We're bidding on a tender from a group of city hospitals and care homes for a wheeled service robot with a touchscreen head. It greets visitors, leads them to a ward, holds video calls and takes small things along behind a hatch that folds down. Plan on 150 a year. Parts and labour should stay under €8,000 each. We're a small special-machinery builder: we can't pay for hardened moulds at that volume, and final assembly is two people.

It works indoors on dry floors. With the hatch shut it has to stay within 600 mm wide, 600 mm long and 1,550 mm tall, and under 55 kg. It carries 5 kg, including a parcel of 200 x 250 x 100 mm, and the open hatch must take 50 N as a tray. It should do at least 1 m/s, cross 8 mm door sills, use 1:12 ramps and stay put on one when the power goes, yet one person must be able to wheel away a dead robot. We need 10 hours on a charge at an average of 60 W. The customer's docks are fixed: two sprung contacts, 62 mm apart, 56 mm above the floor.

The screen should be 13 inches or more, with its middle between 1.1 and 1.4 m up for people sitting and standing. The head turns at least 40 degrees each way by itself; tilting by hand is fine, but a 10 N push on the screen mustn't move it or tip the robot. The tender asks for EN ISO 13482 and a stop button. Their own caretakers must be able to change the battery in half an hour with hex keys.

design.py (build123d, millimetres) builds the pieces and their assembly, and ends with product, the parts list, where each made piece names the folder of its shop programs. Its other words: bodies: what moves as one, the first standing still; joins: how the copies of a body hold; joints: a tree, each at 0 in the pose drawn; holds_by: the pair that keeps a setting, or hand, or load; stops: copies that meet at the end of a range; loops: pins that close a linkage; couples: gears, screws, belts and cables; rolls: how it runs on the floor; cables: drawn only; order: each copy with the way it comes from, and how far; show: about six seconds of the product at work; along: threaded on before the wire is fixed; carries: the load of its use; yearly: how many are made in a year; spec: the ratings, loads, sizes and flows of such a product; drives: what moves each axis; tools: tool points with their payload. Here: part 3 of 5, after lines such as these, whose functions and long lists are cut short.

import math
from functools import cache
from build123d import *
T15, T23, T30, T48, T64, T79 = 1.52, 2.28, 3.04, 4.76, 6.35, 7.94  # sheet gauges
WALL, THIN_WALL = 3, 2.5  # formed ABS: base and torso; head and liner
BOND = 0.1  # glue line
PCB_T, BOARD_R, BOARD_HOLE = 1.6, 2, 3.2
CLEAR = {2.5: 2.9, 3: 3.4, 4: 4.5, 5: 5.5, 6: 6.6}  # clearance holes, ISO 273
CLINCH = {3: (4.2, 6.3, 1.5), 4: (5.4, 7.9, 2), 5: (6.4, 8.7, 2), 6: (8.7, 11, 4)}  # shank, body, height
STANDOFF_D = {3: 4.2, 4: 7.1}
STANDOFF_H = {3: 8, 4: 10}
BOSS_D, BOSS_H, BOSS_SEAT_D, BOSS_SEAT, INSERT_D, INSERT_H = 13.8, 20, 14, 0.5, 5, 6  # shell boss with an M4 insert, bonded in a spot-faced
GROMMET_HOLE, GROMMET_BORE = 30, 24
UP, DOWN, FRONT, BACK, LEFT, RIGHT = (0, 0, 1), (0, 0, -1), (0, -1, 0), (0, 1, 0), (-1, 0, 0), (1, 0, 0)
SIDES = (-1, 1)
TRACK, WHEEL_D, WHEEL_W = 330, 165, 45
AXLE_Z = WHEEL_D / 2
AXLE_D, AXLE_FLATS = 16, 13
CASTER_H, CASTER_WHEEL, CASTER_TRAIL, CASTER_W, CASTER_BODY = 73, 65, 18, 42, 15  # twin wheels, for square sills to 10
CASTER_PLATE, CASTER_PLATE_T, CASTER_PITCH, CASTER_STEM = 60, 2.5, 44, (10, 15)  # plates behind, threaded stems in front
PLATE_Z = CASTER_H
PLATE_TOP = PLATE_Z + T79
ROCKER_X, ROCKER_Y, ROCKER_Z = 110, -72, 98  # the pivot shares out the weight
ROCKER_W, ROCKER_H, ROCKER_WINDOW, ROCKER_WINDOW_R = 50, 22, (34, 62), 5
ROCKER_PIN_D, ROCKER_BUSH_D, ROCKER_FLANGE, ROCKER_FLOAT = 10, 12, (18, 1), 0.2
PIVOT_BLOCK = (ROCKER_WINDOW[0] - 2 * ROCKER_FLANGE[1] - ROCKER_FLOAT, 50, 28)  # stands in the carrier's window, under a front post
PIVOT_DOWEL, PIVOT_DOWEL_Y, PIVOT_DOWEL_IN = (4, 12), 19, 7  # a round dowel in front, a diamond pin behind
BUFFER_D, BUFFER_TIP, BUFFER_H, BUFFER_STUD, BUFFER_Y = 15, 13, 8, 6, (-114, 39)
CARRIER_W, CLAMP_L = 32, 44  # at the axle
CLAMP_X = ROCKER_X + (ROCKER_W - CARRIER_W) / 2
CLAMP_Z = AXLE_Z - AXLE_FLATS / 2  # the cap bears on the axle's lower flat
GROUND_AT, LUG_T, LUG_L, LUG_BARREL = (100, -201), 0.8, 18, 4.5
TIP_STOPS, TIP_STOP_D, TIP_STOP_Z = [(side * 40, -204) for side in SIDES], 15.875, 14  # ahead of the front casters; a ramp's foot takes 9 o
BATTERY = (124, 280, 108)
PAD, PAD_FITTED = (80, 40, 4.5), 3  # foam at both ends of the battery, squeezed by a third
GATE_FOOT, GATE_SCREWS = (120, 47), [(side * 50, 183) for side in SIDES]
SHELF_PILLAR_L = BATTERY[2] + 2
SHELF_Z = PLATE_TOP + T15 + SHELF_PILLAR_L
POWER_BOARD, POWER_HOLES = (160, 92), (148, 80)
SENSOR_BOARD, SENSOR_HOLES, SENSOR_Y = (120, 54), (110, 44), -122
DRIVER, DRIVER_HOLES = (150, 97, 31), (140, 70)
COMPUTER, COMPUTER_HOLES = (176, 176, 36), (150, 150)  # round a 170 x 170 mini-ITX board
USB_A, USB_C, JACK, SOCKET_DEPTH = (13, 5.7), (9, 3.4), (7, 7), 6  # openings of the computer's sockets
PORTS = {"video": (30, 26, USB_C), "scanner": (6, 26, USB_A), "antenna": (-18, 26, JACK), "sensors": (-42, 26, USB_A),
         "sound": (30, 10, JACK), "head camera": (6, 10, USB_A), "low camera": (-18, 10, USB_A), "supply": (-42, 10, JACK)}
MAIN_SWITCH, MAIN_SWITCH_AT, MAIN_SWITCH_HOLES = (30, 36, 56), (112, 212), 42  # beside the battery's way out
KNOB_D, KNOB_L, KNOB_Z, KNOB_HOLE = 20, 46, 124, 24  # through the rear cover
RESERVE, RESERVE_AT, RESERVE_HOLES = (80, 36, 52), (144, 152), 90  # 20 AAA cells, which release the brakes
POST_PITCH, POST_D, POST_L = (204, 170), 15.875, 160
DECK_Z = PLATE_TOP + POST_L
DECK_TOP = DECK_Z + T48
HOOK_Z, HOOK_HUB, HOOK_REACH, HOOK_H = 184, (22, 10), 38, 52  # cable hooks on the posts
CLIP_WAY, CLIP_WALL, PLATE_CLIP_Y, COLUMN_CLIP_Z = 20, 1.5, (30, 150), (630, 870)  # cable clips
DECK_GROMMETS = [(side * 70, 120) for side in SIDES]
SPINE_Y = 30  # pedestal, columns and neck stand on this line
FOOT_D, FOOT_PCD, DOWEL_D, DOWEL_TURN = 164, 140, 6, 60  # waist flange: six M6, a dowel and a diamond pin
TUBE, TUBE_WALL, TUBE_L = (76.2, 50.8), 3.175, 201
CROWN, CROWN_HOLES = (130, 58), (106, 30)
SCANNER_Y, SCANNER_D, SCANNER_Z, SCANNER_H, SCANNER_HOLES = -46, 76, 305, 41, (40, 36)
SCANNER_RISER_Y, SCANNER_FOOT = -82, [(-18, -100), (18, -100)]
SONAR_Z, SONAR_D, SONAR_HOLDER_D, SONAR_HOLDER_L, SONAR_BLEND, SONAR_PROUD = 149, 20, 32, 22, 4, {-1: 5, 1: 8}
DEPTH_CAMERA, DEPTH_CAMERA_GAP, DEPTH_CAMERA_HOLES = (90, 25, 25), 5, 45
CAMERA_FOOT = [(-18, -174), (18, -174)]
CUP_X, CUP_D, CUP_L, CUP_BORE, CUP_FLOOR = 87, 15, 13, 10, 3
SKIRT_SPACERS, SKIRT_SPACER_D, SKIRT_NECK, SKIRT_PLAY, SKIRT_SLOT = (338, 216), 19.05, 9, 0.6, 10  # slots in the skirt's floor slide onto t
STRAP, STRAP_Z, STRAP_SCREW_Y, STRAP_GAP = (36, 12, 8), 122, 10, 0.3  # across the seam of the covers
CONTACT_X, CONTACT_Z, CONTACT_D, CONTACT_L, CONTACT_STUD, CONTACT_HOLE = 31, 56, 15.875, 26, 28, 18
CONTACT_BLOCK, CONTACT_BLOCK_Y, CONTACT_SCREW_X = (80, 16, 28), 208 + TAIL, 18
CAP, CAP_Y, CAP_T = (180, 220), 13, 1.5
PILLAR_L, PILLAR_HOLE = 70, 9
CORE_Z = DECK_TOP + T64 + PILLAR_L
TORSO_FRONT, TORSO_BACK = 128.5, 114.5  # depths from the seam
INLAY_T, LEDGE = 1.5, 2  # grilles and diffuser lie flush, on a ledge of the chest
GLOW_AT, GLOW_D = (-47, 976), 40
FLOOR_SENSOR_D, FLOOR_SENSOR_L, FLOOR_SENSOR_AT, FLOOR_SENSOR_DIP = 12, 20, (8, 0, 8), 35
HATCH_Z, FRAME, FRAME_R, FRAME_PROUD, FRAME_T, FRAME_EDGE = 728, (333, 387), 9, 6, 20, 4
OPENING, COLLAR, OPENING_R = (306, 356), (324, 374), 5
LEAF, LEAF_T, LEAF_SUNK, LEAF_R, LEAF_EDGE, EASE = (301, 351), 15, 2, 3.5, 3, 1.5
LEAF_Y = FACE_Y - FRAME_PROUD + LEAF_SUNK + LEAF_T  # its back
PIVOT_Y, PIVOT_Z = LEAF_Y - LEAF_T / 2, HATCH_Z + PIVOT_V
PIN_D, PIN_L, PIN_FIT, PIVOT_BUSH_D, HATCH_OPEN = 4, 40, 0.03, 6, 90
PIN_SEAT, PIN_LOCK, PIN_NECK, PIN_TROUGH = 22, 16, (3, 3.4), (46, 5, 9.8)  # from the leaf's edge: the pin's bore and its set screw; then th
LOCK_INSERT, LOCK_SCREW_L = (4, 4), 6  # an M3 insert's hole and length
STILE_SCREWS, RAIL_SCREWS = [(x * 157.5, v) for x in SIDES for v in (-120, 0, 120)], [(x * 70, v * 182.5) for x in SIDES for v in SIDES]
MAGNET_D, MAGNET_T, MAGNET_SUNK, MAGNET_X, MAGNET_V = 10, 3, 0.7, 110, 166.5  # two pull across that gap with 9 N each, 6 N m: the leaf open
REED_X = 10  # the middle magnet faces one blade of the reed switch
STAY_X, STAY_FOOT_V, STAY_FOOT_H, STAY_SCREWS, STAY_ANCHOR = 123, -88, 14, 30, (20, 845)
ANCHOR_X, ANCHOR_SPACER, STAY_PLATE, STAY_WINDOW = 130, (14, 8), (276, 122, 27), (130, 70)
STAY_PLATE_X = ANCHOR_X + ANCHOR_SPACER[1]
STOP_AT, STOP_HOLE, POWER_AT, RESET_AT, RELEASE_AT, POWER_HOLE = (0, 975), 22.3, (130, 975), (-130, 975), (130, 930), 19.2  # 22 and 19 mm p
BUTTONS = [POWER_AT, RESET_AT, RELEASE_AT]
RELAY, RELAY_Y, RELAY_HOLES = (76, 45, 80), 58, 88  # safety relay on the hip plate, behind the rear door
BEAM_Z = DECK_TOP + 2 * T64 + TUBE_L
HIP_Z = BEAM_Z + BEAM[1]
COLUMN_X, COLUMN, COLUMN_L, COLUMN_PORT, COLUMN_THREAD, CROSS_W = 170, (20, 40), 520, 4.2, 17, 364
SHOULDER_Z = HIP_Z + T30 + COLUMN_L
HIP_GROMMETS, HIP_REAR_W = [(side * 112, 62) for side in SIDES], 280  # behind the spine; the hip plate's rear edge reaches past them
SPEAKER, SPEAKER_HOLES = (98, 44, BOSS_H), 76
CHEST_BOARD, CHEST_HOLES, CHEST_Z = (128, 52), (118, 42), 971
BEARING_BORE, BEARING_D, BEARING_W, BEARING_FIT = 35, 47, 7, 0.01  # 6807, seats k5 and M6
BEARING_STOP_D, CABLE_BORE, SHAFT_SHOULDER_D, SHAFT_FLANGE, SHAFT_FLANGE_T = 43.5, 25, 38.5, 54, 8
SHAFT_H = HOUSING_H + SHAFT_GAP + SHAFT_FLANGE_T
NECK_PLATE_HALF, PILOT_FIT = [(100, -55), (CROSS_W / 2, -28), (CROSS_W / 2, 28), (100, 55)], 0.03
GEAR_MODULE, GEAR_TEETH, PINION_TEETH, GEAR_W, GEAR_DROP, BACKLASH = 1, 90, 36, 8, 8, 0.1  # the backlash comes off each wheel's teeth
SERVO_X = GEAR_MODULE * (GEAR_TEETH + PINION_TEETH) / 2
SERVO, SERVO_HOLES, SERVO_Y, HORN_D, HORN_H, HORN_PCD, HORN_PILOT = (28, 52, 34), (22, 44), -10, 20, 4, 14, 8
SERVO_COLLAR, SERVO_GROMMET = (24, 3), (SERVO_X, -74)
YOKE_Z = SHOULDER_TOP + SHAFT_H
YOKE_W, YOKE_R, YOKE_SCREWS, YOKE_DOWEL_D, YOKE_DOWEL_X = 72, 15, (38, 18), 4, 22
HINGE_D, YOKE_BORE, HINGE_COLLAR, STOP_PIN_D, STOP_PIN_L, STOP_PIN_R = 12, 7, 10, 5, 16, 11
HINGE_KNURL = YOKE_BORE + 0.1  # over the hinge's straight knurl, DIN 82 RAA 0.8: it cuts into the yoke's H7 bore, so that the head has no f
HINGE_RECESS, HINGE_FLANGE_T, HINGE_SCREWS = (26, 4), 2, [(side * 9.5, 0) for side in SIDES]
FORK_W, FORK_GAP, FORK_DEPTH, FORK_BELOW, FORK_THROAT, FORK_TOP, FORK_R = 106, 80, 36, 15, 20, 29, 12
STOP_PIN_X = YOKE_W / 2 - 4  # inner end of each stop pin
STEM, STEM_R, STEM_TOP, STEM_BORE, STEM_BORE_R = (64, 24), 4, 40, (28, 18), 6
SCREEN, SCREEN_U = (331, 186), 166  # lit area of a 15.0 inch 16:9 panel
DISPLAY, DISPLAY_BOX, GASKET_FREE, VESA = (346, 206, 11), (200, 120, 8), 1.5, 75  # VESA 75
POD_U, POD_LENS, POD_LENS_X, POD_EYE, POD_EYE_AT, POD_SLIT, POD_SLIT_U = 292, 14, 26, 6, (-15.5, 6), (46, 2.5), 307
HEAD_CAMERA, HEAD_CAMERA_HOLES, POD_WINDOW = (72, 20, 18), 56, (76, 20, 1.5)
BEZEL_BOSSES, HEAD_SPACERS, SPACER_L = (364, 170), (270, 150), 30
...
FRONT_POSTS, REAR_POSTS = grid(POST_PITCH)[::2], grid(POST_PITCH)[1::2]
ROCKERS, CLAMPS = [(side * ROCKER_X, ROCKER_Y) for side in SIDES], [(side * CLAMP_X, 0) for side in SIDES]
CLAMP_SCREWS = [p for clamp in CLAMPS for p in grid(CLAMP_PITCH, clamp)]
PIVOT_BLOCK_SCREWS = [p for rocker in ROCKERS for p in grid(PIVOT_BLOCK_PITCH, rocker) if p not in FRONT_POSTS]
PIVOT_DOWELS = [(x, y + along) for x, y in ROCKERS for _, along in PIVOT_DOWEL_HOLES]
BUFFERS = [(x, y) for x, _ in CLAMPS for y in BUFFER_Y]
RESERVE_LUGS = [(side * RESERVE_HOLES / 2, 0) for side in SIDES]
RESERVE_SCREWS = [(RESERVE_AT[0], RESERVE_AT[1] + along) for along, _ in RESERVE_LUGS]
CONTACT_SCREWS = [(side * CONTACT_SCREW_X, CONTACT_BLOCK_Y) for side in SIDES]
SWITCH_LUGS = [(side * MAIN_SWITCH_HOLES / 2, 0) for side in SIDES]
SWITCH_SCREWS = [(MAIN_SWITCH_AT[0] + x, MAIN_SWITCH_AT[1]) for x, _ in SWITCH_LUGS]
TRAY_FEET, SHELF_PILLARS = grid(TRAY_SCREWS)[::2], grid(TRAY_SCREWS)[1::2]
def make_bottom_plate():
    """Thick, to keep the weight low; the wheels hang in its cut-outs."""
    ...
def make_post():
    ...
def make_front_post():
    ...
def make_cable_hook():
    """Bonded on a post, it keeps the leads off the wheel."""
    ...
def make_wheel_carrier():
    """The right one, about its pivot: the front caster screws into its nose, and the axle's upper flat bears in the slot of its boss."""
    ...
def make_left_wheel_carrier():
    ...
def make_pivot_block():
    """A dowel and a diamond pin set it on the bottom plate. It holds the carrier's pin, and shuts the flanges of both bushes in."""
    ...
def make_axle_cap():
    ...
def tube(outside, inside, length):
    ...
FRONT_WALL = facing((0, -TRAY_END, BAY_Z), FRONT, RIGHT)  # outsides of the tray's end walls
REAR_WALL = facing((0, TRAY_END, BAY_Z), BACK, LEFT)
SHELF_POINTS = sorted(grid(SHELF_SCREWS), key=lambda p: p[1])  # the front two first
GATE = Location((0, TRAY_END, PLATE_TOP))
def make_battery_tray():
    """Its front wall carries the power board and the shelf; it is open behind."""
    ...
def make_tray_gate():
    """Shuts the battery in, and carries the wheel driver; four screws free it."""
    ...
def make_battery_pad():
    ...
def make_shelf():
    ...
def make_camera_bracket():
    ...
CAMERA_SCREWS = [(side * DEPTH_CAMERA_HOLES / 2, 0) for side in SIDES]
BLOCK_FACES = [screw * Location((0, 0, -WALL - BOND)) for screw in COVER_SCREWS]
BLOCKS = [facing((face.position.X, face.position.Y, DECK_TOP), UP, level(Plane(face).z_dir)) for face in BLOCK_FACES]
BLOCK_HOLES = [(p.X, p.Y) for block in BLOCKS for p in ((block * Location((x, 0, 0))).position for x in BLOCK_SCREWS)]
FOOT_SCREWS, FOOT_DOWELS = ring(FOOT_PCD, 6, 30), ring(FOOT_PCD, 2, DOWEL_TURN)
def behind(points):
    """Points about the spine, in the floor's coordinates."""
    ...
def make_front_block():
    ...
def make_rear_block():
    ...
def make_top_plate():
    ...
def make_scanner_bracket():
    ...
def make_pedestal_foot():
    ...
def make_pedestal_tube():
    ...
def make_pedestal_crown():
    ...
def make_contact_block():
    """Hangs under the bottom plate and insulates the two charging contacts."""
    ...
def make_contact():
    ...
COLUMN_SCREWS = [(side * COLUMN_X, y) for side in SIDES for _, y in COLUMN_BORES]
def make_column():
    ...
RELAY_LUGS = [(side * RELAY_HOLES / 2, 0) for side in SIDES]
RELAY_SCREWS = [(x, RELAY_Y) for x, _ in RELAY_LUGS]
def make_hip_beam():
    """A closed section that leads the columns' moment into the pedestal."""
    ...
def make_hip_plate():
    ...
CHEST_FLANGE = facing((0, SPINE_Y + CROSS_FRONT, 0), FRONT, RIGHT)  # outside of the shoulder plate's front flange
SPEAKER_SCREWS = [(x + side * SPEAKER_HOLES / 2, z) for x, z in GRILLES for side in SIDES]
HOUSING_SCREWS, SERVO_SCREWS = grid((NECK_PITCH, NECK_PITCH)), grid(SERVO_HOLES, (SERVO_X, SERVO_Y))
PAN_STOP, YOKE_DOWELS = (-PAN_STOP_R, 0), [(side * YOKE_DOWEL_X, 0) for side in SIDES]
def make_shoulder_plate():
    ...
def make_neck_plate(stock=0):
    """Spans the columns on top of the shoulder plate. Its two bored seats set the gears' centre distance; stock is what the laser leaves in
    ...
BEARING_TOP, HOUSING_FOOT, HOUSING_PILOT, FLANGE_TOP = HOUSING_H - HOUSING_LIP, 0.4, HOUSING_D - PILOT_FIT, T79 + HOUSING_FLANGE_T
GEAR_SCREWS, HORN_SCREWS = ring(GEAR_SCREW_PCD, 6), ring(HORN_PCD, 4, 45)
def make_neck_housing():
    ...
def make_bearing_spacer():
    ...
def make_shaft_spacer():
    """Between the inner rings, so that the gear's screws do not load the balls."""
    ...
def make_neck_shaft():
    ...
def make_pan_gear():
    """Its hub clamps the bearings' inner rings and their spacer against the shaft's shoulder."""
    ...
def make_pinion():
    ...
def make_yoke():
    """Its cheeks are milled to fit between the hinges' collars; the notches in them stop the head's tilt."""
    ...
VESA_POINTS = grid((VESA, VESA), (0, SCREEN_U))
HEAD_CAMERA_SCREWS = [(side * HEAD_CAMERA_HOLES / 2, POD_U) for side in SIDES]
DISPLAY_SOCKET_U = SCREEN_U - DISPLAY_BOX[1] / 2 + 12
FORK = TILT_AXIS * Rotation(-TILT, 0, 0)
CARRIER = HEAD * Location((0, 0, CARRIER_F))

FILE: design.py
def make_head_carrier():
    """A flat spine on the fork's prongs, with four arms for the shells."""
    low, high, wide = SCREEN_U - BEZEL_BOSSES[1] / 2 - 8, SCREEN_U + BEZEL_BOSSES[1] / 2 + 8, BEZEL_BOSSES[0] / 2 + 8
    half = [(STEM[0] / 2, STEM_TOP - 2), (CARRIER_SPINE / 2, low), (wide, low), (wide, low + CARRIER_ARM), (CARRIER_SPINE / 2, low + CARRIER_ARM), (CARRIER_SPINE / 2, high - CARRIER_ARM),
            (wide, high - CARRIER_ARM), (wide, high), (CARRIER_SPINE / 2, high), (36, POD_U - 10), (36, POD_U + 10)]
    with BuildPart() as carrier:
        with BuildSketch() as outline:
            Polygon(*half, *[(-x, u) for x, u in half[::-1]], align=None)
            fillet(outline.vertices(), 6)
            with Locations((0, DISPLAY_SOCKET_U)):
                RectangleRounded(54, 20, 3, mode=Mode.SUBTRACT)
            with Locations((0, POD_U - 4)):
                RectangleRounded(18, 14, 3, mode=Mode.SUBTRACT)
        extrude(amount=T48)
        holes(FORK_SCREWS, CLEAR[5])
        holes(BOSS_POINTS + VESA_POINTS, CLEAR[4])
        holes(HEAD_BACK_SCREWS, 4)
        holes(HEAD_CAMERA_SCREWS, CLEAR[3])
    return carrier.part


# ================================================================ circuit boards, all
def board(size, pitch):
    with BuildPart() as bare:
        extrude(rounded(size, BOARD_R), amount=PCB_T)
        holes(grid(pitch), BOARD_HOLE)
    return bare.part


def make_power_board():
    return board(POWER_BOARD, POWER_HOLES)


def make_sensor_board():
    return board(SENSOR_BOARD, SENSOR_HOLES)


def make_chest_board():
    return board(CHEST_BOARD, CHEST_HOLES)


POWER_FACE = FRONT_WALL * Location((0, 0, STANDOFF_H[3] - T15))  # undersides of the boards
SENSOR_FACE = Location((0, SENSOR_Y, SHELF_Z + STANDOFF_H[3]))
CHEST_FACE = CHEST_FLANGE * Location((0, CHEST_Z, STANDOFF_H[3] - T30))
# where the plugs stand on each board
POWER_PLUGS = {"battery": (66, -26), "charge": (68, 2), "drives": (-66, -26), "stop": (-70, 10), "switch": (-52, 38), "torso": (-30, 38), "computer": (-6, 38), "sensors": (28, 38),
               "brakes": (73, 16), "reserve": (73, 28)}
SENSOR_PLUGS = {**{f"sonar {k + 1}": (x, y) for k, (x, y) in enumerate([(-43, -20), (43, -20), (-53, -6), (-53, 9), (53, 9), (53, -6)])},
                **{f"floor {k + 1}": (x, y) for k, (x, y) in enumerate([(-28, -20), (28, -20), (-42, 20), (42, 20)])},
                "power": (10, -20), "torso": (-10, -20), "drives": (-24, 20), "dock": (6, 20), "computer": (22, 20)}
CHEST_PLUGS = {"base": (-8, -12), "sound": (14, -12), "left speaker": (-28, -12), "right speaker": (38, -12), "hatch": (38, 8), "servo": (20, 8), "display": (-4, 8), "link": (-26, 8)}


# ================================================================ bought parts, drawn to their sizes
@cache
def make_screw(kind, d, length):
    """ISO 4762 cap screw, ISO 7380 button head or pan-head tapping screw."""
    head, height = {"cap": ({2.5: 4.5, 3: 5.5, 4: 7, 5: 8.5, 6: 10}.get(d), d), "button": (1.9 * d, 0.55 * d), "tapping": (5.5, 2.4)}[kind]
    top, rim = {"cap": (0.9, 0.9), "button": (0.6, 0.3), "tapping": (0.65, 0.55)}[kind]
    tip = [(0.6, -length), (d, 2.3 - length)] if kind == "tapping" else [(0.76 * d, -length), (d, 0.12 * d - length)]
    with BuildPart() as screw:
        add(turned((0, -length), *tip, (d, 0), (head, 0), (head, rim * height), (top * head, height), (0, height)))
        with BuildSketch(Plane.XY.offset(height)):
            RegularPolygon((0.4 if kind == "cap" else 0.31) * d, 4 if kind == "tapping" else 6, major_radius=False)
        extrude(amount=-0.55 * height, mode=Mode.SUBTRACT)
    return screw.part


@cache
def make_nut(d, flats, height):
    with BuildPart() as nut:
        with BuildSketch():
            RegularPolygon(flats / 2, 6, major_radius=False)
            Circle(d / 2, mode=Mode.SUBTRACT)
        extrude(amount=height)
    return nut.part


@cache
def make_clinch_nut(d):
    shank, body, height = CLINCH[d]
    return turned((d, -0.9), (shank, -0.9), (shank, 0), (body, 0), (body, height), (d, height))


@cache
def make_standoff(d):
    return tube(STANDOFF_D[d], d, STANDOFF_H[d])


@cache
def make_insert(outside=INSERT_D, length=INSERT_H):
    return turned((outside - 1, 0), (outside - 1, -length), (outside, -length), (outside, 0))


def make_set_screw(d):
    """ISO 4026, hanging from its top face."""
    with BuildPart() as screw:
        add(turned((0, -LOCK_SCREW_L), (0.7 * d, -LOCK_SCREW_L), (d, 0.15 * d - LOCK_SCREW_L), (d, 0), (0, 0)))
        with BuildSketch():
            RegularPolygon(d / 4, 6, major_radius=False)
        extrude(amount=-2, mode=Mode.SUBTRACT)
    return screw.part


def make_spacer(length):
    """Hexagon spacer M4, male and female."""
    with BuildPart() as spacer:
        with BuildSketch():
            RegularPolygon(3.5, 6, major_radius=False)
        extrude(amount=length)
        Cylinder(2, 6, align=HANGING)
        holes([(0, 0)], 4, Location((0, 0, length)), depth=10)
    return spacer.part


def make_pin(d, length):
    return turned((0, 0), (0.8 * d, 0), (d, 0.1 * d), (d, length - 0.1 * d), (0.8 * d, length), (0, length))


def make_grommet(t):
    return turned((GROMMET_BORE, -2), (GROMMET_HOLE + 2, -2), (GROMMET_HOLE + 2, 0), (GROMMET_HOLE, 0), (GROMMET_HOLE, t), (GROMMET_HOLE + 5, t), (GROMMET_HOLE + 5, t + 2),
                  (GROMMET_BORE, t + 2))


def make_lug(d):
    """Ring terminal."""
    with BuildPart() as lug:
        with BuildSketch():
            Circle(d)
            Rectangle(LUG_L, LUG_BARREL - 1, align=(Align.MAX, Align.CENTER))
            Circle((d + 0.3) / 2, mode=Mode.SUBTRACT)
        extrude(amount=LUG_T)
        with Locations(facing((-LUG_L, 0, LUG_BARREL / 2 + 0.2), RIGHT)):
            Cylinder(LUG_BARREL / 2, LUG_L / 2, align=STANDING)
    return lug.part


def make_cable_clip():
    """Stands on its adhesive foot; the cables run along y."""
    size = CLIP_WAY + 2 * CLIP_WALL
    with BuildPart() as clip:
        with BuildSketch(Plane.XZ):
            with Locations((0, size / 2)):
                RectangleRounded(size, size, 4)
                RectangleRounded(CLIP_WAY, CLIP_WAY, 4 - CLIP_WALL, mode=Mode.SUBTRACT)
        extrude(amount=3, both=True)
        extrude(rounded((size, size), 2), amount=CLIP_WALL)
    return clip.part


def make_rocker_bush():
    """z runs from the side of the carrier's window through its cheek."""
    bore, outside, length, (rim, t) = ROCKER_PIN_D + 0.05, ROCKER_BUSH_D + 0.08, (ROCKER_W - ROCKER_WINDOW[0]) / 2, ROCKER_FLANGE
    return turned((bore, -t), (rim, -t), (rim, 0), (outside, 0), (outside, length - 0.8), (outside - 0.8, length), (bore, length))


def make_diamond_pin(d, length, shank):
    """Above its round shank it is relieved along x, toward the round dowel, so that it only clocks the piece."""
    along, across = 0.37 * d, 2 * d / 3
    with BuildPart() as pin:
        add(make_pin(d, length))
        with BuildSketch(Plane.XY.offset(shank)):
            Circle(d)
            Polygon((along, 0), (0, across), (-along, 0), (0, -across), align=None, mode=Mode.SUBTRACT)
        extrude(amount=length, mode=Mode.SUBTRACT)
    return pin.part


def make_buffer():
    return turned((0, -BUFFER_STUD), (4, -BUFFER_STUD), (4, 0), (BUFFER_D, 0), (BUFFER_D, BUFFER_H - 1), (BUFFER_TIP, BUFFER_H), (0, BUFFER_H))


def make_hub_stator():
    """Axle, 27 wound teeth and the encoder's board; z points inboard from the middle of the tyre."""
    shoulder = TRACK / 2 - CLAMP_X - CARRIER_W / 2
    with BuildPart() as stator:
        add(turned((0, -19), (AXLE_D - 1, -19), (AXLE_D - 1, -11), (22, -11), (22, 5), (70, 5), (70, -10), (84, -10), (84, 10), (22, 10), (22, 11), (46, 11), (46, 12.6),
                   (20, 12.6), (20, 17), (AXLE_D + 1, 17), (AXLE_D + 1, shoulder), (AXLE_D, shoulder), (AXLE_D, shoulder + CARRIER_W), (0, shoulder + CARRIER_W)))
        with PolarLocations(47, 27):
            Box(16, 8, 26)
        with Locations(*[(0, side * (AXLE_FLATS / 2 + 2), shoulder) for side in SIDES]):
            Box(AXLE_D, 4, CARRIER_W, align=STANDING, mode=Mode.SUBTRACT)
        holes([(0, 0)], 8, Location((0, 0, shoulder + CARRIER_W)), depth=45)
    return stator.part


def make_hub_rotor():
    """The drum, with its ring of 30 magnets."""
    with BuildPart() as rotor:
        add(turned((0, -24), (42, -24), (48, -21), (135, -21), (135, 19), (119, 19), (119, -17), (42, -17), (40, -11), (32, -11), (32, -20), (0, -20)))
        with PolarLocations(58, 30):
            Box(3.6, 10, 22)
    return rotor.part


def make_brake_magnet():
    """Coil, springs and armature, on the stator's web."""
    return turned((22, -7), (66, -7), (66, 5), (22, 5))


def make_brake_disc():
    return turned((33, -11), (40, -11), (40, -10), (66, -10), (66, -7.2), (33, -7.2))


def make_hub_cover():
    with BuildPart() as cover:
        add(turned((22, 27), (22, 26), (30, 26), (30, 17), (44, 17), (44, 19), (135, 19), (135, 22), (48, 23), (42, 27)))
        with Locations((0, 0, 22)), PolarLocations(63.5, 6):
            Cylinder(3.5, 2, align=STANDING)
    return cover.part


DRUM_BEARING, COVER_BEARING = (AXLE_D - 1, 32, 8), (AXLE_D + 1, 30, 9)  # 16002 and 6903, widened by its seal


def make_inner_ring(bore, outside, width):
    return tube((bore + outside) / 2 - 0.1, bore, width)


def make_outer_ring(bore, outside, width):
    return tube(outside, (bore + outside) / 2, width)


def make_tyre():
    with BuildPart() as tyre:
        with BuildSketch(Plane.XZ) as section:
            with Locations((135 / 2, 0)):
                Rectangle((WHEEL_D - 135) / 2, WHEEL_W, align=(Align.MIN, Align.CENTER))
            fillet(section.vertices().group_by(Axis.X)[-1], 9)
            with Locations((WHEEL_D / 2, -7), (WHEEL_D / 2, 7)):
                Rectangle(4, 2.5, mode=Mode.SUBTRACT)
        revolve(axis=Axis.Z)
    return tyre.part


CASTER_AXLE = (0, CASTER_TRAIL, CASTER_WHEEL / 2 - CASTER_H)
CASTER_RACE = [(32, -4.5), (8, -4.5), (8, -30), (11, -30), (11, -33), (0, -33)]


def make_caster_plate():
    with BuildPart() as plate:
        extrude(rounded((CASTER_PLATE, CASTER_PLATE), 6), amount=-CASTER_PLATE_T)
        add(turned((0, -2), (32, -2), *CASTER_RACE))
        holes(grid((CASTER_PITCH, CASTER_PITCH)), CLEAR[5])
    return plate.part


def make_caster_stem():
    """The same caster's threaded fitting, with a hexagon socket in its end."""
    d, length = CASTER_STEM
    with BuildPart() as stem:
        add(turned((0, length), (d - 2, length), (d, length - 1), (d, 0), (32, 0), *CASTER_RACE))
        with BuildSketch(Plane.XY.offset(length)):
            RegularPolygon(d / 4, 6, major_radius=False)
        extrude(amount=-5, mode=Mode.SUBTRACT)
    return stem.part


def make_caster_fork():
    """The body between the twin wheels, which swivels on the plate's stem."""
    _, y, z = CASTER_AXLE
    with BuildPart() as fork:
        add(turned((0, -4.55), (32, -4.55), (32, -7), (0, -7)))
        with BuildSketch(Plane.YZ):
            Polygon((-10, -7), (-10, z), (y - 8, z - 11), (y + 11, z - 11), (y + 11, z + 10), (14, -7), align=None)
            with Locations((y, z)):
                Circle(4.05, mode=Mode.SUBTRACT)
        extrude(amount=CASTER_BODY / 2, both=True)
        add(turned((0, 0), (8.1, 0), (8.1, -29.95), (11.1, -29.95), (11.1, -33.05), (0, -33.05)), mode=Mode.SUBTRACT)
    return fork.part


def make_caster_wheel():
    """Both wheels of a caster, drawn as one with their axle"""
    with BuildPart() as wheel:
        Cylinder(CASTER_WHEEL / 2, CASTER_W)
        Cylinder(CASTER_WHEEL, CASTER_BODY + 2, mode=Mode.SUBTRACT)
        fillet(wheel.edges().filter_by(GeomType.CIRCLE), 4)
        Cylinder(9, CASTER_W)
        Cylinder(9, CASTER_BODY + 0.2, mode=Mode.SUBTRACT)
        Cylinder(4, CASTER_W)
    return wheel.part


def block(size, radius):
    with BuildPart() as case:
        extrude(rounded(size, radius), amount=size[2])
    return case.part


def make_driver():
    with BuildPart() as driver:
        add(block((*DRIVER[:2], 3), 4))
        add(block((DRIVER[0] - 28, DRIVER[1], DRIVER[2]), 3))
        with Locations((0, 0, DRIVER[2])), GridLocations(9, 0, 12, 1):
            Box(5, DRIVER[1], 10, mode=Mode.SUBTRACT)
        with Locations((0, 0, 6)):
            Box(DRIVER[0] - 10, 52, 16, align=STANDING)  # plug-in terminals
        holes(grid(DRIVER_HOLES), CLEAR[4])
    return driver.part

def make_computer():
    with BuildPart() as computer:
        add(block(COMPUTER, 8))
        with BuildSketch(Plane.XY.offset(COMPUTER[2])):
            with Locations((0, -30)), PolarLocations(24, 12):
                SlotOverall(26, 5)  # the fan's inlet
        extrude(amount=-3, mode=Mode.SUBTRACT)
        with BuildSketch(Plane.XZ.offset(-COMPUTER[1] / 2)):
            for x, z, opening in PORTS.values():
                with Locations((x, z)):
                    RectangleRounded(*opening, 3.4 if opening == JACK else 1)
        extrude(amount=SOCKET_DEPTH, mode=Mode.SUBTRACT)
        holes(grid(COMPUTER_HOLES), 4, Rotation(180, 0, 0), depth=8)
    return computer.part


def make_scanner():
    with BuildPart() as scanner:
        add(turned((0, 0), (SCANNER_D, 0), (SCANNER_D, 18), (SCANNER_D - 1, 19), (SCANNER_D - 2, SCANNER_H - 3), (SCANNER_D - 8, SCANNER_H), (0, SCANNER_H)))
        holes(grid(SCANNER_HOLES), 3, Rotation(180, 0, 0), depth=7)
    return scanner.part


def make_depth_camera():
    """Stands on its underside and looks toward -y."""
    with BuildPart() as camera:
        with BuildSketch(Plane.XZ):
            with Locations((0, DEPTH_CAMERA[1] / 2)):
                SlotOverall(*DEPTH_CAMERA[:2])
        extrude(amount=DEPTH_CAMERA[2] / 2, both=True)
        holes(LENSES, 12, facing((0, -DEPTH_CAMERA[2] / 2, DEPTH_CAMERA[1] / 2), FRONT, RIGHT), depth=1)
        holes(CAMERA_SCREWS, 3, Rotation(180, 0, 0), depth=7)
    return camera.part


def make_sonar():
    return turned((0, -SONAR_HOLDER_L), (SONAR_D - BOND, -SONAR_HOLDER_L), (SONAR_D - BOND, -0.5), (SONAR_D - 1.5, 0.3), (0, 0.3))


def make_floor_sensor():
    """Hangs from its window, and looks along z."""
    return turned((0, -FLOOR_SENSOR_L), (FLOOR_SENSOR_D - 1, -FLOOR_SENSOR_L), (FLOOR_SENSOR_D, 0.5 - FLOOR_SENSOR_L), (FLOOR_SENSOR_D, 0), (0, 0))


def footed(size, lugs):
    """A case on a foot with two screw holes."""
    with BuildPart() as case:
        add(block(size, 2))
        add(block((2 * lugs[1][0] + 10, 14, 3), 3))
        holes(lugs, CLEAR[4])
    return case.part


def make_main_switch():
    with BuildPart() as switch:
        add(footed(MAIN_SWITCH, SWITCH_LUGS))
        with Locations(facing((0, MAIN_SWITCH[1] / 2, KNOB_Z - PLATE_TOP), BACK, RIGHT)):
            Cylinder(KNOB_D / 2, KNOB_L - 10, align=STANDING)
            Box(6, KNOB_D - 2, KNOB_L + 4, align=STANDING)
    return switch.part


def make_speaker():
    with BuildPart() as speaker:
        add(block(SPEAKER, 12))
        with BuildSketch(Plane.XY.offset(SPEAKER[2])):
            SlotOverall(SPEAKER[0] - 10, SPEAKER[1] - 8)
        extrude(amount=-5, taper=45, mode=Mode.SUBTRACT)
        holes([(side * SPEAKER_HOLES / 2, 0) for side in SIDES], 3, Rotation(180, 0, 0), depth=7)
    return speaker.part


def make_stop_button():
    return turned((0, -38), (19, -38), (19, -14), (22, -14), (22, 0), (30, 0), (30, 9), (20, 9), (20, 14), (40, 14), (40, 20), (32, 25), (0, 27))


def make_power_button():
    return turned((0, -30), (16, -30), (16, -14), (19, -14), (19, 0), (22, 0), (22, 1), (19, 2), (15, 2), (15, 1.5), (0, 1.5))


def make_neck_bearing_inner():
    return tube(SHAFT_SHOULDER_D, BEARING_BORE, BEARING_W)


def make_neck_bearing_outer():
    """6807-2RS: the outer ring, with balls and seals."""
    seal, land = SHAFT_SHOULDER_D + 0.06, BEARING_STOP_D - 0.3
    return turned((seal, 0.4), (land, 0.4), (land, 0), (BEARING_D, 0), (BEARING_D, BEARING_W), (land, BEARING_W), (land, BEARING_W - 0.4), (seal, BEARING_W - 0.4))


def make_servo():
    """Stands on its output face."""
    with BuildPart() as servo:
        with Locations((0, SERVO_Y, 0)):
            add(block(SERVO, 3))
        chamfer(servo.edges().group_by(Axis.Z)[-1], 2)
        Cylinder((SERVO_COLLAR[0] - PILOT_FIT) / 2, SERVO_COLLAR[1], align=HANGING)
        add(turned((0, -HORN_H), (HORN_D + 0.1, -HORN_H), (HORN_D + 0.1, 8), (HORN_D + 2.1, 8), (HORN_D + 2.1, 10.1), (0, 10.1)), mode=Mode.SUBTRACT)
        holes(grid(SERVO_HOLES, (0, -SERVO_Y)), 2.5, Rotation(180, 0, 0), depth=7)
    return servo.part


def make_servo_horn():
    with BuildPart() as horn:
        add(turned((0, -HORN_H - 2), (7.95, -HORN_H - 2), (7.95, -HORN_H), (HORN_D, -HORN_H), (HORN_D, 8.05), (HORN_D + 2, 8.05), (HORN_D + 2, 10.05), (0, 10.05)))
        holes(HORN_SCREWS, 2.5, Location((0, 0, -HORN_H), (180, 0, 0)), depth=8)
    return horn.part


CHEEK_INSIDE, HINGE_SEAT = (FORK_GAP - YOKE_W) / 2, (FORK_W - YOKE_W) / 2 - HINGE_RECESS[1]


def make_hinge_housing():
    """The flanged housing of a torque insert, a sliding fit in the fork; z runs outward from the yoke."""
    inner, seat, body, rim = CHEEK_INSIDE, HINGE_SEAT, HINGE_D - PILOT_FIT, HINGE_RECESS[0] - 0.6
    with BuildPart() as housing:
        add(turned((6, inner), (body - 1, inner), (body, inner + 0.5), (body, seat), (rim, seat), (rim, seat + HINGE_FLANGE_T), (0, seat + HINGE_FLANGE_T), (0, seat), (8, seat),
                   (8, seat - 2), (6, seat - 2)))
        holes(HINGE_SCREWS, CLEAR[3], Location((0, 0, seat)))
    return housing.part


def make_hinge_shaft():
    """Its collar centres the fork. The knurled end is pressed into the yoke's cheek, and is drawn plain"""
    inner, seat = CHEEK_INSIDE, HINGE_SEAT
    with BuildPart() as shaft:
        Cylinder(HINGE_KNURL / 2, T48 + 1, align=HANGING)
        chamfer(shaft.edges().group_by(Axis.Z)[0], 0.6)
        add(turned((0, 0), (HINGE_COLLAR, 0), (HINGE_COLLAR, inner - 0.03), (5.96, inner - 0.03), (5.96, seat - 1.97), (7.9, seat - 1.97), (7.9, seat - 0.03), (0, seat - 0.03)))
    return shaft.part


def make_display():
    """Stands on its VESA face; the sockets reach through the carrier."""
    with BuildPart() as display:
        add(block(DISPLAY_BOX, 6))
        with Locations((0, 0, DISPLAY_BOX[2])):
            add(block(DISPLAY, 3))
        with Locations((0, DISPLAY_SOCKET_U - SCREEN_U, 0)):
            Box(48, 16, 22, align=HANGING)
        holes(grid((VESA, VESA)), 4, Rotation(180, 0, 0), depth=8)
    return display.part


def make_head_camera():
    with BuildPart() as camera:
        add(block(HEAD_CAMERA, 6))
        with Locations((0, -4, 0)):
            Box(14, 10, 12, align=HANGING)
        holes([(x, u - POD_U) for x, u in POD_LENSES], 9, Location((0, 0, HEAD_CAMERA[2])), depth=1)
        holes([(x, 0) for x, _ in HEAD_CAMERA_SCREWS], 3, Rotation(180, 0, 0), depth=7)
    return camera.part


STAY_FOOT = (LEAF_Y + STAY_FOOT_H, HATCH_Z + STAY_FOOT_V)
STAY_SHUT = math.dist(STAY_FOOT, STAY_ANCHOR)
STAY_STROKE = math.dist((PIVOT_Y - STAY_FOOT[1] + PIVOT_Z, PIVOT_Z + STAY_FOOT[0] - PIVOT_Y), STAY_ANCHOR) - STAY_SHUT


def stay_eye():
    with BuildPart() as eye:
        Cylinder(7, 6, rotation=(0, 90, 0))
        Cylinder(3.05, 6, rotation=(0, 90, 0), mode=Mode.SUBTRACT)
    return eye.part


def make_stay_tube():
    """From the anchor's eye along z; its gland stops the piston when the leaf lies level."""
    end = STAY_SHUT - 35
    gland = end - 10
    with BuildPart() as case:
        add(turned((0, 5), (6, 5), (6, 14), (12, 18), (12, end), (5.06, end), (5.06, gland), (9, gland), (9, gland - STAY_STROKE - 10.1), (0, gland - STAY_STROKE - 10.1)))
        add(stay_eye())
    return case.part


def make_stay_rod():
    piston = STAY_SHUT - 45 - STAY_STROKE
    with BuildPart() as rod:
        add(turned((0, piston - 10), (8.94, piston - 10), (8.94, piston), (5, piston), (5, STAY_SHUT - 5), (0, STAY_SHUT - 5)))
        with Locations((0, 0, STAY_SHUT)):
            add(stay_eye())
    return rod.part


def make_stay_anchor():
    """Screwed to the stay plate through a spacer; z runs inward."""
    reach = ANCHOR_X - STAY_X
    with BuildPart() as anchor:
        add(turned((0, 0), (14, 0), (14, 2), (9, 2), (9, reach - 3.1), (6, reach - 3.1), (6, reach + 3.1), (9, reach + 3.1), (9, reach + 5), (0, reach + 5)))
        holes([(0, 0)], 4, Rotation(180, 0, 0), depth=8)
    return anchor.part


def make_stay_foot():
    with BuildPart() as foot:
        add(block((14, STAY_SCREWS + 10, 2), 3))
        with Locations((-4.1, 0, 0), (4.1, 0, 0)):
            Box(2, 12, STAY_FOOT_H + 6, align=STANDING)
        with Locations((0, 0, STAY_FOOT_H)):
            Cylinder(3, 10, rotation=(0, 90, 0))
        holes([(0, side * STAY_SCREWS / 2) for side in SIDES], CLEAR[3])
    return foot.part


def make_pivot_bush():
    gap = (OPENING[0] - LEAF[0]) / 2 - 0.2
    length = (COLLAR[0] - OPENING[0]) / 2
    return turned((PIN_D + 0.06, -length - gap), (9, -length - gap), (9, -length), (PIVOT_BUSH_D + 0.08, -length), (PIVOT_BUSH_D + 0.08, 0), (PIN_D + 0.06, 0))


# ================================================================ places of copies
def level_at(points, z, flip=False):
    return on(FLOOR, points, z, flip)


def moved(places, by):
    """The same places, moved along their own z."""
    return [place * Location((0, 0, by)) for place in places]


HUBS = [facing((side * TRACK / 2, 0, AXLE_Z), (-side, 0, 0), BACK) for side in SIDES]
ROCKER_PIVOTS, PIVOT_BLOCK_Z = level_at(ROCKERS, ROCKER_Z), PLATE_TOP + PIVOT_BLOCK[2]
PIVOT_DOWEL_SEATS = [facing((x, y, PLATE_TOP + PIVOT_DOWEL_IN), DOWN, FRONT) for x, y in PIVOT_DOWELS]
ROCKER_BUSHES = [pivot * facing((side * ROCKER_WINDOW[0] / 2, 0, 0), (side, 0, 0)) for pivot in ROCKER_PIVOTS for side in SIDES]
STAYS = [facing((side * STAY_X, *STAY_ANCHOR), (0, STAY_FOOT[0] - STAY_ANCHOR[0], STAY_FOOT[1] - STAY_ANCHOR[1]), RIGHT) for side in SIDES]
HINGES = [cheek * Location((0, 0, (YOKE_W - FORK_W) / 2)) for cheek in CHEEKS]
HINGE_SHAFTS, HINGE_HOUSINGS = ([body * hinge for hinge in HINGES] for body in (TILT_AXIS, FORK))
STOP_PINS = [FORK * facing((side * (STOP_PIN_X + STOP_PIN_L), 0, STOP_PIN_R), (-side, 0, 0)) for side in SIDES]
CONTACTS = [facing((side * CONTACT_X, CONTACT_BLOCK_Y + CONTACT_BLOCK[1] / 2, CONTACT_Z), BACK) for side in SIDES]
PINION = NECK * Location((SERVO_X, 0, 0), (0, 0, 180 / PINION_TEETH))
CHEST_INSIDE, REAR_FACE = CHEST * Location((0, 0, TORSO_FRONT - WALL)), REAR * Location((0, 0, TORSO_BACK))
ANTENNA_AT = (-156, HATCH_Z)
RELAY_FOOT = Location((0, SPINE_Y + RELAY_Y, HIP_Z + T30))
BOSSES = on(CHEST_INSIDE, FRONT_BOSSES, flip=True) + on(REAR_FACE, DOOR_HOLES, -WALL, flip=True) + on(HEAD, BOSS_POINTS, BEZEL_INSIDE, flip=True)
INSERTS = (moved(BOSSES[:4], BOSS_H) + [boss * Rotation(180, 0, 0) for boss in BOSSES[4:8]] + moved(BOSSES[8:], BOSS_H) + BLOCK_FACES
           + moved(FLANK_SCREWS, -WALL - STRAP_GAP))
NUT_H = 4.7
CONTACT_LUGS = [facing((side * CONTACT_X, CONTACT_BLOCK_Y - CONTACT_BLOCK[1] / 2 - NUT_H, CONTACT_Z), FRONT, (side, 0, 0)) for side in SIDES]
HOOKS = [facing((x, y, HOOK_Z), UP, (x, 0, 0)) for x, y in grid(POST_PITCH)]
CLIPS = (level_at([(0, y) for y in PLATE_CLIP_Y], PLATE_Z, flip=True)
         + [facing((side * COLUMN_X, SPINE_Y + COLUMN[1] / 2, z), BACK, RIGHT) for side in SIDES for z in COLUMN_CLIP_Z])
ANCHOR_FACES = [LINER_FACE * anchor for anchor in ANCHORS]
STAY_PLATES = [LINER_FACE * facing((side * STAY_PLATE_X, 0, -THIN_WALL), DOWN, (0, side, 0)) for side in SIDES]

# each row of screws: kind, thread, length, places
SCREWS = {
    "Caster screw": ("button", 5, 10, level_at(CASTER_SCREWS, PLATE_Z - CASTER_PLATE_T, flip=True)),
    "Plate screw": ("cap", 6, 20, level_at(REAR_POSTS, PLATE_Z, flip=True) + level_at(grid(SKIRT_SPACERS) + TIP_STOPS, PLATE_TOP)),
    "Pivot block screw": ("cap", 6, 35, level_at(PIVOT_BLOCK_SCREWS, PIVOT_BLOCK_Z)),
    "Post screw": ("cap", 6, 45, level_at(FRONT_POSTS, PLATE_Z, flip=True)),
    "Axle screw": ("cap", 5, 20, level_at(CLAMP_SCREWS, CLAMP_Z - T64, flip=True)),
    "Tray screw": ("cap", 4, 8, level_at(TRAY_FEET + GATE_SCREWS, PLATE_TOP + T15)),
    "Ground screw": ("cap", 4, 8, level_at([GROUND_AT], PLATE_TOP + LUG_T)),
    "Bracket screw": ("cap", 4, 10, level_at(CAMERA_FOOT, PLATE_TOP + T23) + level_at(SCANNER_FOOT, DECK_TOP + T23) + level_at(SWITCH_SCREWS, PLATE_TOP + 3)
                      + level_at(behind(RELAY_SCREWS), HIP_Z + T30 + 3) + level_at(RESERVE_SCREWS, PLATE_TOP + 3)),
    "Sensor screw": ("cap", 3, 8, on(CAMERA_SEAT, CAMERA_SCREWS, -T23, flip=True) + level_at(grid(SCANNER_HOLES, (0, SCANNER_Y)), SCANNER_Z - T23, flip=True)),
    "Pod screw": ("cap", 3, 10, on(CARRIER, HEAD_CAMERA_SCREWS, flip=True)),
    "Board screw": ("cap", 3, 8, [p for face, pitch in ((POWER_FACE, POWER_HOLES), (SENSOR_FACE, SENSOR_HOLES), (CHEST_FACE, CHEST_HOLES)) for p in on(face, grid(pitch), PCB_T)]),
    "Driver screw": ("cap", 4, 8, on(REAR_WALL, grid(DRIVER_HOLES), 3)),
    "Computer screw": ("button", 4, 8, level_at(grid(COMPUTER_HOLES), SHELF_Z, flip=True)),
    "Shelf screw": ("cap", 4, 8, level_at(SHELF_POINTS + SHELF_PILLARS, SHELF_Z + T23)),
    "Contact screw": ("cap", 4, 35, level_at(CONTACT_SCREWS, PLATE_Z - CONTACT_BLOCK[2], flip=True)),
    "Block screw": ("tapping", 2.9, 13, level_at(BLOCK_HOLES, DECK_Z, flip=True)),
    "Deck screw": ("cap", 6, 16, level_at(grid(POST_PITCH), DECK_TOP) + level_at(behind(FOOT_SCREWS), DECK_TOP + T64)),
    "Cover screw": ("button", 4, 10, COVER_SCREWS + FLANK_SCREWS),
    "Waist screw": ("cap", 4, 10, level_at(CORE_SCREWS, CORE_Z + WALL)),
    "Skirt screw": ("button", 4, 12, moved(CUPS, CUP_FLOOR)),
    "Hip screw": ("cap", 6, 10, level_at(behind(grid(CROWN_HOLES)), BEAM_Z + TUBE_WALL)),
    "Column screw": ("cap", 5, 20, level_at(behind(COLUMN_SCREWS), HIP_Z - TUBE_WALL, flip=True) + on(NECK, COLUMN_SCREWS, T79)),
    "Speaker screw": ("cap", 3, 8, on(CHEST_FLANGE, SPEAKER_SCREWS, -T30, flip=True)),
    "Housing screw": ("cap", 5, 20, on(NECK, HOUSING_SCREWS, FLANGE_TOP)),
    "Servo screw": ("cap", 2.5, 16, on(NECK, SERVO_SCREWS, -T30, flip=True)),
    "Pinion screw": ("cap", 2.5, 25, on(PINION, HORN_SCREWS, -GEAR_DROP - GEAR_W, flip=True)),
    "Gear screw": ("cap", 2.5, 16, on(NECK, GEAR_SCREWS, -GEAR_DROP - GEAR_W, flip=True)),
    "Yoke screw": ("button", 4, 12, on(NECK, grid(YOKE_SCREWS), SHAFT_H + T48)),
    "Hinge screw": ("button", 3, 8, [place for hinge in HINGE_HOUSINGS for place in on(hinge, HINGE_SCREWS, HINGE_SEAT + HINGE_FLANGE_T)]),
    "Foot screw": ("tapping", 2.9, 9.5, on(HATCH, STAY_FOOT_HOLES, -2, flip=True)),
    "Liner screw": ("tapping", 2.9, 9.5, on(LINER_FACE, RAIL_SCREWS, -THIN_WALL, flip=True)),
    "Strike screw": ("button", 3, 5, on(LINER_FACE, STRIKE_SCREWS, -THIN_WALL, flip=True)),
    "Stile screw": ("tapping", 2.9, 13, on(LINER_FACE, STILE_SCREWS, -THIN_WALL - T30, flip=True)),
    "Anchor screw": ("cap", 4, 16, moved(ANCHOR_FACES, ANCHOR_SPACER[1] + T30)),
    "Chest screw": ("cap", 4, 10, on(CHEST_FLANGE, FRONT_BOSSES, -T30, flip=True)),
    "Back screw": ("button", 4, 10, on(REAR_FACE, REAR_SCREWS)),
    "Door screw": ("button", 4, 12, on(REAR_FACE, DOOR_HOLES, WALL)),
    "Stem screw": ("cap", 5, 16, on(CARRIER, FORK_SCREWS, T48)),
    "Carrier screw": ("cap", 4, 10, on(CARRIER, VESA_POINTS + BOSS_POINTS, flip=True)),
    "Head screw": ("button", 4, 10, on(HEAD_BACK, HEAD_BACK_SCREWS, HEAD_BACK_DEPTH)),
}


def copies(piece, places):
    return [place * piece for place in places]


def screws(name):
    *size, places = SCREWS[name]
    return copies(make_screw(*size), places)


if __name__ == "__main__":
    assembly = Compound(children=[
        Location((0, 0, PLATE_Z)) * make_bottom_plate(),  # Bottom plate-1
        *copies(make_caster_plate(), level_at(REAR_CASTERS, CASTER_H)),  # Caster plate
        *copies(make_caster_stem(), level_at(FRONT_CASTERS, CASTER_H)),  # Caster stem
        *copies(make_caster_fork(), level_at(CASTERS, CASTER_H)),  # Caster fork
        *copies(make_caster_wheel(), [p * Location(CASTER_AXLE, (0, 90, 0)) for p in level_at(CASTERS, CASTER_H)]),  # Caster wheel
        ROCKER_PIVOTS[0] * make_left_wheel_carrier(),  # Left wheel carrier-1
        ROCKER_PIVOTS[1] * make_wheel_carrier(),  # Wheel carrier-1
        *copies(make_rocker_bush(), ROCKER_BUSHES),  # Rocker bush
        *copies(make_pin(ROCKER_PIN_D, ROCKER_W), [pivot * facing((-ROCKER_W / 2, 0, 0), RIGHT) for pivot in ROCKER_PIVOTS]),  # Rocker pin
        *copies(make_set_screw(5), moved(ROCKER_PIVOTS, ROCKER_PIN_D / 2 + LOCK_SCREW_L)),  # Rocker set screw
        *copies(make_pivot_block(), level_at(ROCKERS, PLATE_TOP)),  # Pivot block
        *copies(make_pin(*PIVOT_DOWEL), PIVOT_DOWEL_SEATS[::2]),  # Pivot dowel
        *copies(make_diamond_pin(*PIVOT_DOWEL, PIVOT_DOWEL_IN), PIVOT_DOWEL_SEATS[1::2]),  # Pivot diamond pin
        *copies(make_buffer(), level_at(BUFFERS, PLATE_TOP)),  # Buffer
        *copies(make_axle_cap(), level_at(CLAMPS, CLAMP_Z - T64)),  # Axle cap
        *copies(make_hub_stator(), HUBS),  # Hub stator
        *copies(make_hub_rotor(), HUBS),  # Hub rotor
        *copies(make_hub_cover(), HUBS),  # Hub cover
        *copies(make_brake_magnet(), HUBS),  # Brake magnet
        *copies(make_brake_disc(), HUBS),  # Brake disc
        *copies(make_tyre(), HUBS),  # Tyre
        *copies(make_inner_ring(*DRUM_BEARING), moved(HUBS, -19)),  # Drum bearing inner
        *copies(make_outer_ring(*DRUM_BEARING), moved(HUBS, -19)),  # Drum bearing outer
        *copies(make_inner_ring(*COVER_BEARING), moved(HUBS, 17)),  # Cover bearing inner
        *copies(make_outer_ring(*COVER_BEARING), moved(HUBS, 17)),  # Cover bearing outer
        *copies(make_skirt_spacer(), level_at(grid(SKIRT_SPACERS), PLATE_Z)),  # Skirt spacer
        *copies(make_tip_stop(), level_at(TIP_STOPS, PLATE_Z)),  # Tip stop
        Location((0, CONTACT_BLOCK_Y, PLATE_Z)) * make_contact_block(),  # Contact block-1
        *copies(make_contact(), CONTACTS),  # Contact
        *copies(make_nut(5, 8, NUT_H), moved(CONTACT_LUGS, -NUT_H) + moved(CONTACT_LUGS, LUG_T)),  # Contact nut
        *copies(make_lug(5), CONTACT_LUGS),  # Contact lug
        *copies(make_cable_clip(), CLIPS),  # Cable clip
        Location((*GROUND_AT, PLATE_TOP)) * make_lug(4),  # Ground lug-1
        Location((0, 0, PLATE_TOP)) * make_camera_bracket(),  # Camera bracket-1
        CAMERA_SEAT * make_depth_camera(),  # Depth camera-1
        Location((0, 0, PLATE_TOP)) * make_battery_tray(),  # Battery tray-1
        GATE * make_tray_gate(),  # Tray gate-1
        Location((0, 0, PLATE_TOP + T15)) * block(BATTERY, 5),  # Battery-1
        *copies(make_battery_pad(), moved([FRONT_WALL, REAR_WALL], -T15 - PAD[2])),  # Battery pad
        Location((*MAIN_SWITCH_AT, PLATE_TOP)) * make_main_switch(),  # Main switch-1
        Location((*RESERVE_AT, PLATE_TOP), 90) * footed(RESERVE, RESERVE_LUGS),  # Reserve pack-1
        *copies(make_spacer(SHELF_PILLAR_L), level_at(SHELF_PILLARS, PLATE_TOP + T15)),  # Shelf pillar
        POWER_FACE * make_power_board(),  # Power board-1
        REAR_WALL * make_driver(),  # Wheel driver-1
        Location((0, 0, SHELF_Z)) * make_shelf(),  # Shelf-1
        Location((0, 0, SHELF_Z + T23)) * make_computer(),  # Computer-1
        SENSOR_FACE * make_sensor_board(),  # Sensor board-1
        *copies(make_post(), level_at(REAR_POSTS, PLATE_TOP)),  # Post
        *copies(make_front_post(), level_at(FRONT_POSTS, PIVOT_BLOCK_Z)),  # Front post
        *copies(make_cable_hook(), HOOKS),  # Cable hook
        Location((0, 0, DECK_Z)) * make_top_plate(),  # Top plate-1
        *copies(make_grommet(T48), level_at(DECK_GROMMETS, DECK_Z)),  # Deck grommet
        Location((*behind(FOOT_DOWELS)[0], DECK_Z)) * make_pin(DOWEL_D, 12),  # Dowel-1
        Location((*behind(FOOT_DOWELS)[1], DECK_Z), (0, 0, DOWEL_TURN)) * make_diamond_pin(DOWEL_D, 12, T48),  # Diamond pin-1
        *copies(make_front_block(), BLOCKS[:2]),  # Front block
        *copies(make_rear_block(), BLOCKS[2:]),  # Rear block
        Location((0, SPINE_Y, DECK_TOP)) * make_pedestal_foot(),  # Pedestal foot-1
        Location((0, SPINE_Y, DECK_TOP + T64)) * make_pedestal_tube(),  # Pedestal tube-1
        Location((0, SPINE_Y, BEAM_Z - T64)) * make_pedestal_crown(),  # Pedestal crown-1
        Location((0, 0, DECK_TOP)) * make_scanner_bracket(),  # Scanner bracket-1

        Location((0, SCANNER_Y, SCANNER_Z)) * make_scanner(),  # Scanner-1
        FLOOR * make_front_cover(),  # Front cover-1
        FLOOR * make_rear_cover(),  # Rear cover-1
        *copies(make_cover_strap(), moved(FLANKS, -WALL - STRAP_GAP)),  # Cover strap
        *copies(make_sonar_holder(), HOLDERS),  # Sonar holder
        *copies(make_sonar(), SONARS),  # Sonar
        DOCK_RECEIVER * make_sonar(),  # Dock receiver-1
        WINDOW_FACE * make_camera_window(),  # Camera window-1
        *copies(make_spacer(PILLAR_L), level_at(CORE_SCREWS, CORE_Z - PILLAR_L)),  # Waist pillar
        Location((0, 0, CORE_Z - CAP_T)) * make_base_cap(),  # Base cap-1
        Location((0, SPINE_Y, CORE_Z)) * make_waist_core(),  # Waist core-1
        SKIRT * make_front_skirt(),  # Front skirt-1
        SKIRT * make_rear_skirt(),  # Rear skirt-1
        *copies(make_screw_cup(), CUPS),  # Screw cup
        Location((0, SPINE_Y, BEAM_Z)) * make_hip_beam(),  # Hip beam-1
        Location((0, SPINE_Y, HIP_Z)) * make_hip_plate(),  # Hip plate-1
        RELAY_FOOT * footed(RELAY, RELAY_LUGS),  # Safety relay-1
        *copies(make_grommet(T30), level_at(behind(HIP_GROMMETS), HIP_Z) + level_at(behind([SERVO_GROMMET]), SHOULDER_Z)),  # Torso grommet
        *copies(make_column(), [Location((side * COLUMN_X, SPINE_Y, HIP_Z + T30)) for side in SIDES]),  # Column
        Location((0, SPINE_Y, SHOULDER_Z)) * make_shoulder_plate(),  # Shoulder plate-1
        *copies(make_speaker(), on(CHEST_FLANGE, GRILLES)),  # Speaker
        CHEST_FACE * make_chest_board(),  # Chest board-1
        CHEST * make_torso_front(),  # Torso front-1
        *copies(make_grille(), on(CHEST_INSIDE, GRILLES, WALL - INLAY_T)),  # Grille
        *copies(make_diffuser(), on(CHEST_INSIDE, [GLOW_AT], WALL - INLAY_T)),  # Diffuser
        LINER_FACE * make_hatch_frame(),  # Hatch frame-1
        *copies(make_pivot_bush(), [LINER_FACE * pivot for pivot in FRAME_PIVOTS]),  # Pivot bush
        HATCH * make_hatch_leaf(),  # Hatch leaf-1
        *copies(make_pivot_pin(), moved([HATCH * pivot for pivot in LEAF_PIVOTS], PIN_OUT - PIN_L)),  # Pivot pin
        *copies(make_insert(*LOCK_INSERT), on(HATCH, PIN_LOCKS, flip=True)),  # Leaf insert
        *copies(make_set_screw(3), on(HATCH, PIN_LOCKS, (LEAF_T - PIN_NECK[0]) / 2 - LOCK_SCREW_L, flip=True)),  # Leaf set screw
        *copies(make_pin(MAGNET_D, MAGNET_T), on(HATCH, LEAF_MAGNETS, MAGNET_SUNK)),  # Magnet
        *copies(make_strike_plate(), on(LINER_FACE, STRIKES)),  # Strike plate
        *copies(make_stay_foot(), on(HATCH, [(side * STAY_X, STAY_FOOT_V) for side in SIDES], flip=True)),  # Stay foot
        *copies(make_stay_rod(), STAYS),  # Stay rod
        *copies(make_stay_tube(), STAYS),  # Stay tube
        *copies(make_stay_anchor(), [face * Rotation(180, 0, 0) for face in ANCHOR_FACES]),  # Stay anchor
        *copies(tube(ANCHOR_SPACER[0], CLEAR[4], ANCHOR_SPACER[1]), ANCHOR_FACES),  # Anchor spacer
        *copies(make_stay_plate(), STAY_PLATES),  # Stay plate
        LINER_FACE * make_liner(),  # Liner-1
        LINER_FACE * make_hatch_seal(),  # Hatch seal-1
        *copies(block((28, 12, 7), 1), on(LINER_FACE, [(REED_X, MAGNET_V)], -THIN_WALL, flip=True)),  # Hatch switch
        REAR * make_torso_back(),  # Torso back-1
        *copies(make_seam_tongue(), TONGUES),  # Seam tongue
        *copies(make_sensor_hood(), HOODS),  # Sensor hood
        *copies(make_floor_sensor(), FLOOR_SENSORS),  # Floor sensor
        *copies(make_rear_door(), on(REAR_FACE, [(0, HATCH_Z)])),  # Rear door
        *copies(make_stop_button(), on(REAR_FACE, [STOP_AT])),  # Stop button
        *copies(make_nut(22, 27, 5), on(REAR_FACE, [STOP_AT], -WALL, flip=True)),  # Stop button nut
        *copies(make_power_button(), on(REAR_FACE, [POWER_AT])),  # Power button
        *copies(make_power_button(), on(REAR_FACE, [RESET_AT])),  # Reset button
        *copies(make_power_button(), on(REAR_FACE, [RELEASE_AT])),  # Release button
        *copies(make_nut(19, 22, 3), on(REAR_FACE, BUTTONS, -WALL, flip=True)),  # Power button nut
        *copies(block((16, 90, 1), 2), on(REAR_FACE, [ANTENNA_AT], -WALL, flip=True)),  # Antenna
        NECK * make_neck_plate(),  # Neck plate-1
        *copies(make_pin(DOWEL_D, 24), on(NECK, [PAN_STOP], T79 - 0.2, flip=True)),  # Pan stop pin
        NECK * make_neck_housing(),  # Neck housing-1
        *copies(make_neck_bearing_outer(), moved([NECK], 0) + moved([NECK], BEARING_TOP - BEARING_W)),  # Neck bearing outer
        *copies(make_neck_bearing_inner(), moved([NECK], 0) + moved([NECK], BEARING_TOP - BEARING_W)),  # Neck bearing inner
        NECK * Location((0, 0, BEARING_W)) * make_bearing_spacer(),  # Bearing spacer-1
        NECK * Location((0, 0, BEARING_W)) * make_shaft_spacer(),  # Shaft spacer-1
        NECK * make_neck_shaft(),  # Neck shaft-1
        NECK * make_pan_gear(),  # Pan gear-1
        NECK * Location((SERVO_X, 0, T79)) * make_servo(),  # Pan servo-1
        PINION * Location((0, 0, T79)) * make_servo_horn(),  # Servo horn-1
        PINION * make_pinion(),  # Pinion-1
        Location((0, SPINE_Y, YOKE_Z)) * make_yoke(),  # Yoke-1
        *copies(make_pin(YOKE_DOWEL_D, 12), on(NECK, YOKE_DOWELS, SHAFT_H - SHAFT_FLANGE_T)),  # Yoke dowel
        TILT_AXIS * make_neck_sleeve(),  # Neck sleeve-1
        *copies(make_hinge_shaft(), HINGE_SHAFTS),  # Hinge shaft
        *copies(make_hinge_housing(), HINGE_HOUSINGS),  # Hinge housing
        FORK * make_head_fork(),  # Head fork-1
        *copies(make_pin(STOP_PIN_D, STOP_PIN_L), STOP_PINS),  # Stop pin
        CARRIER * make_head_carrier(),  # Head carrier-1
        CARRIER * Location((0, SCREEN_U, T48)) * make_display(),  # Display-1
        CARRIER * Location((0, POD_U, T48)) * make_head_camera(),  # Head camera-1
        *copies(make_spacer(SPACER_L), on(CARRIER, HEAD_BACK_SCREWS, flip=True)),  # Head spacer
        BEZEL * make_head_bezel(),  # Head bezel-1
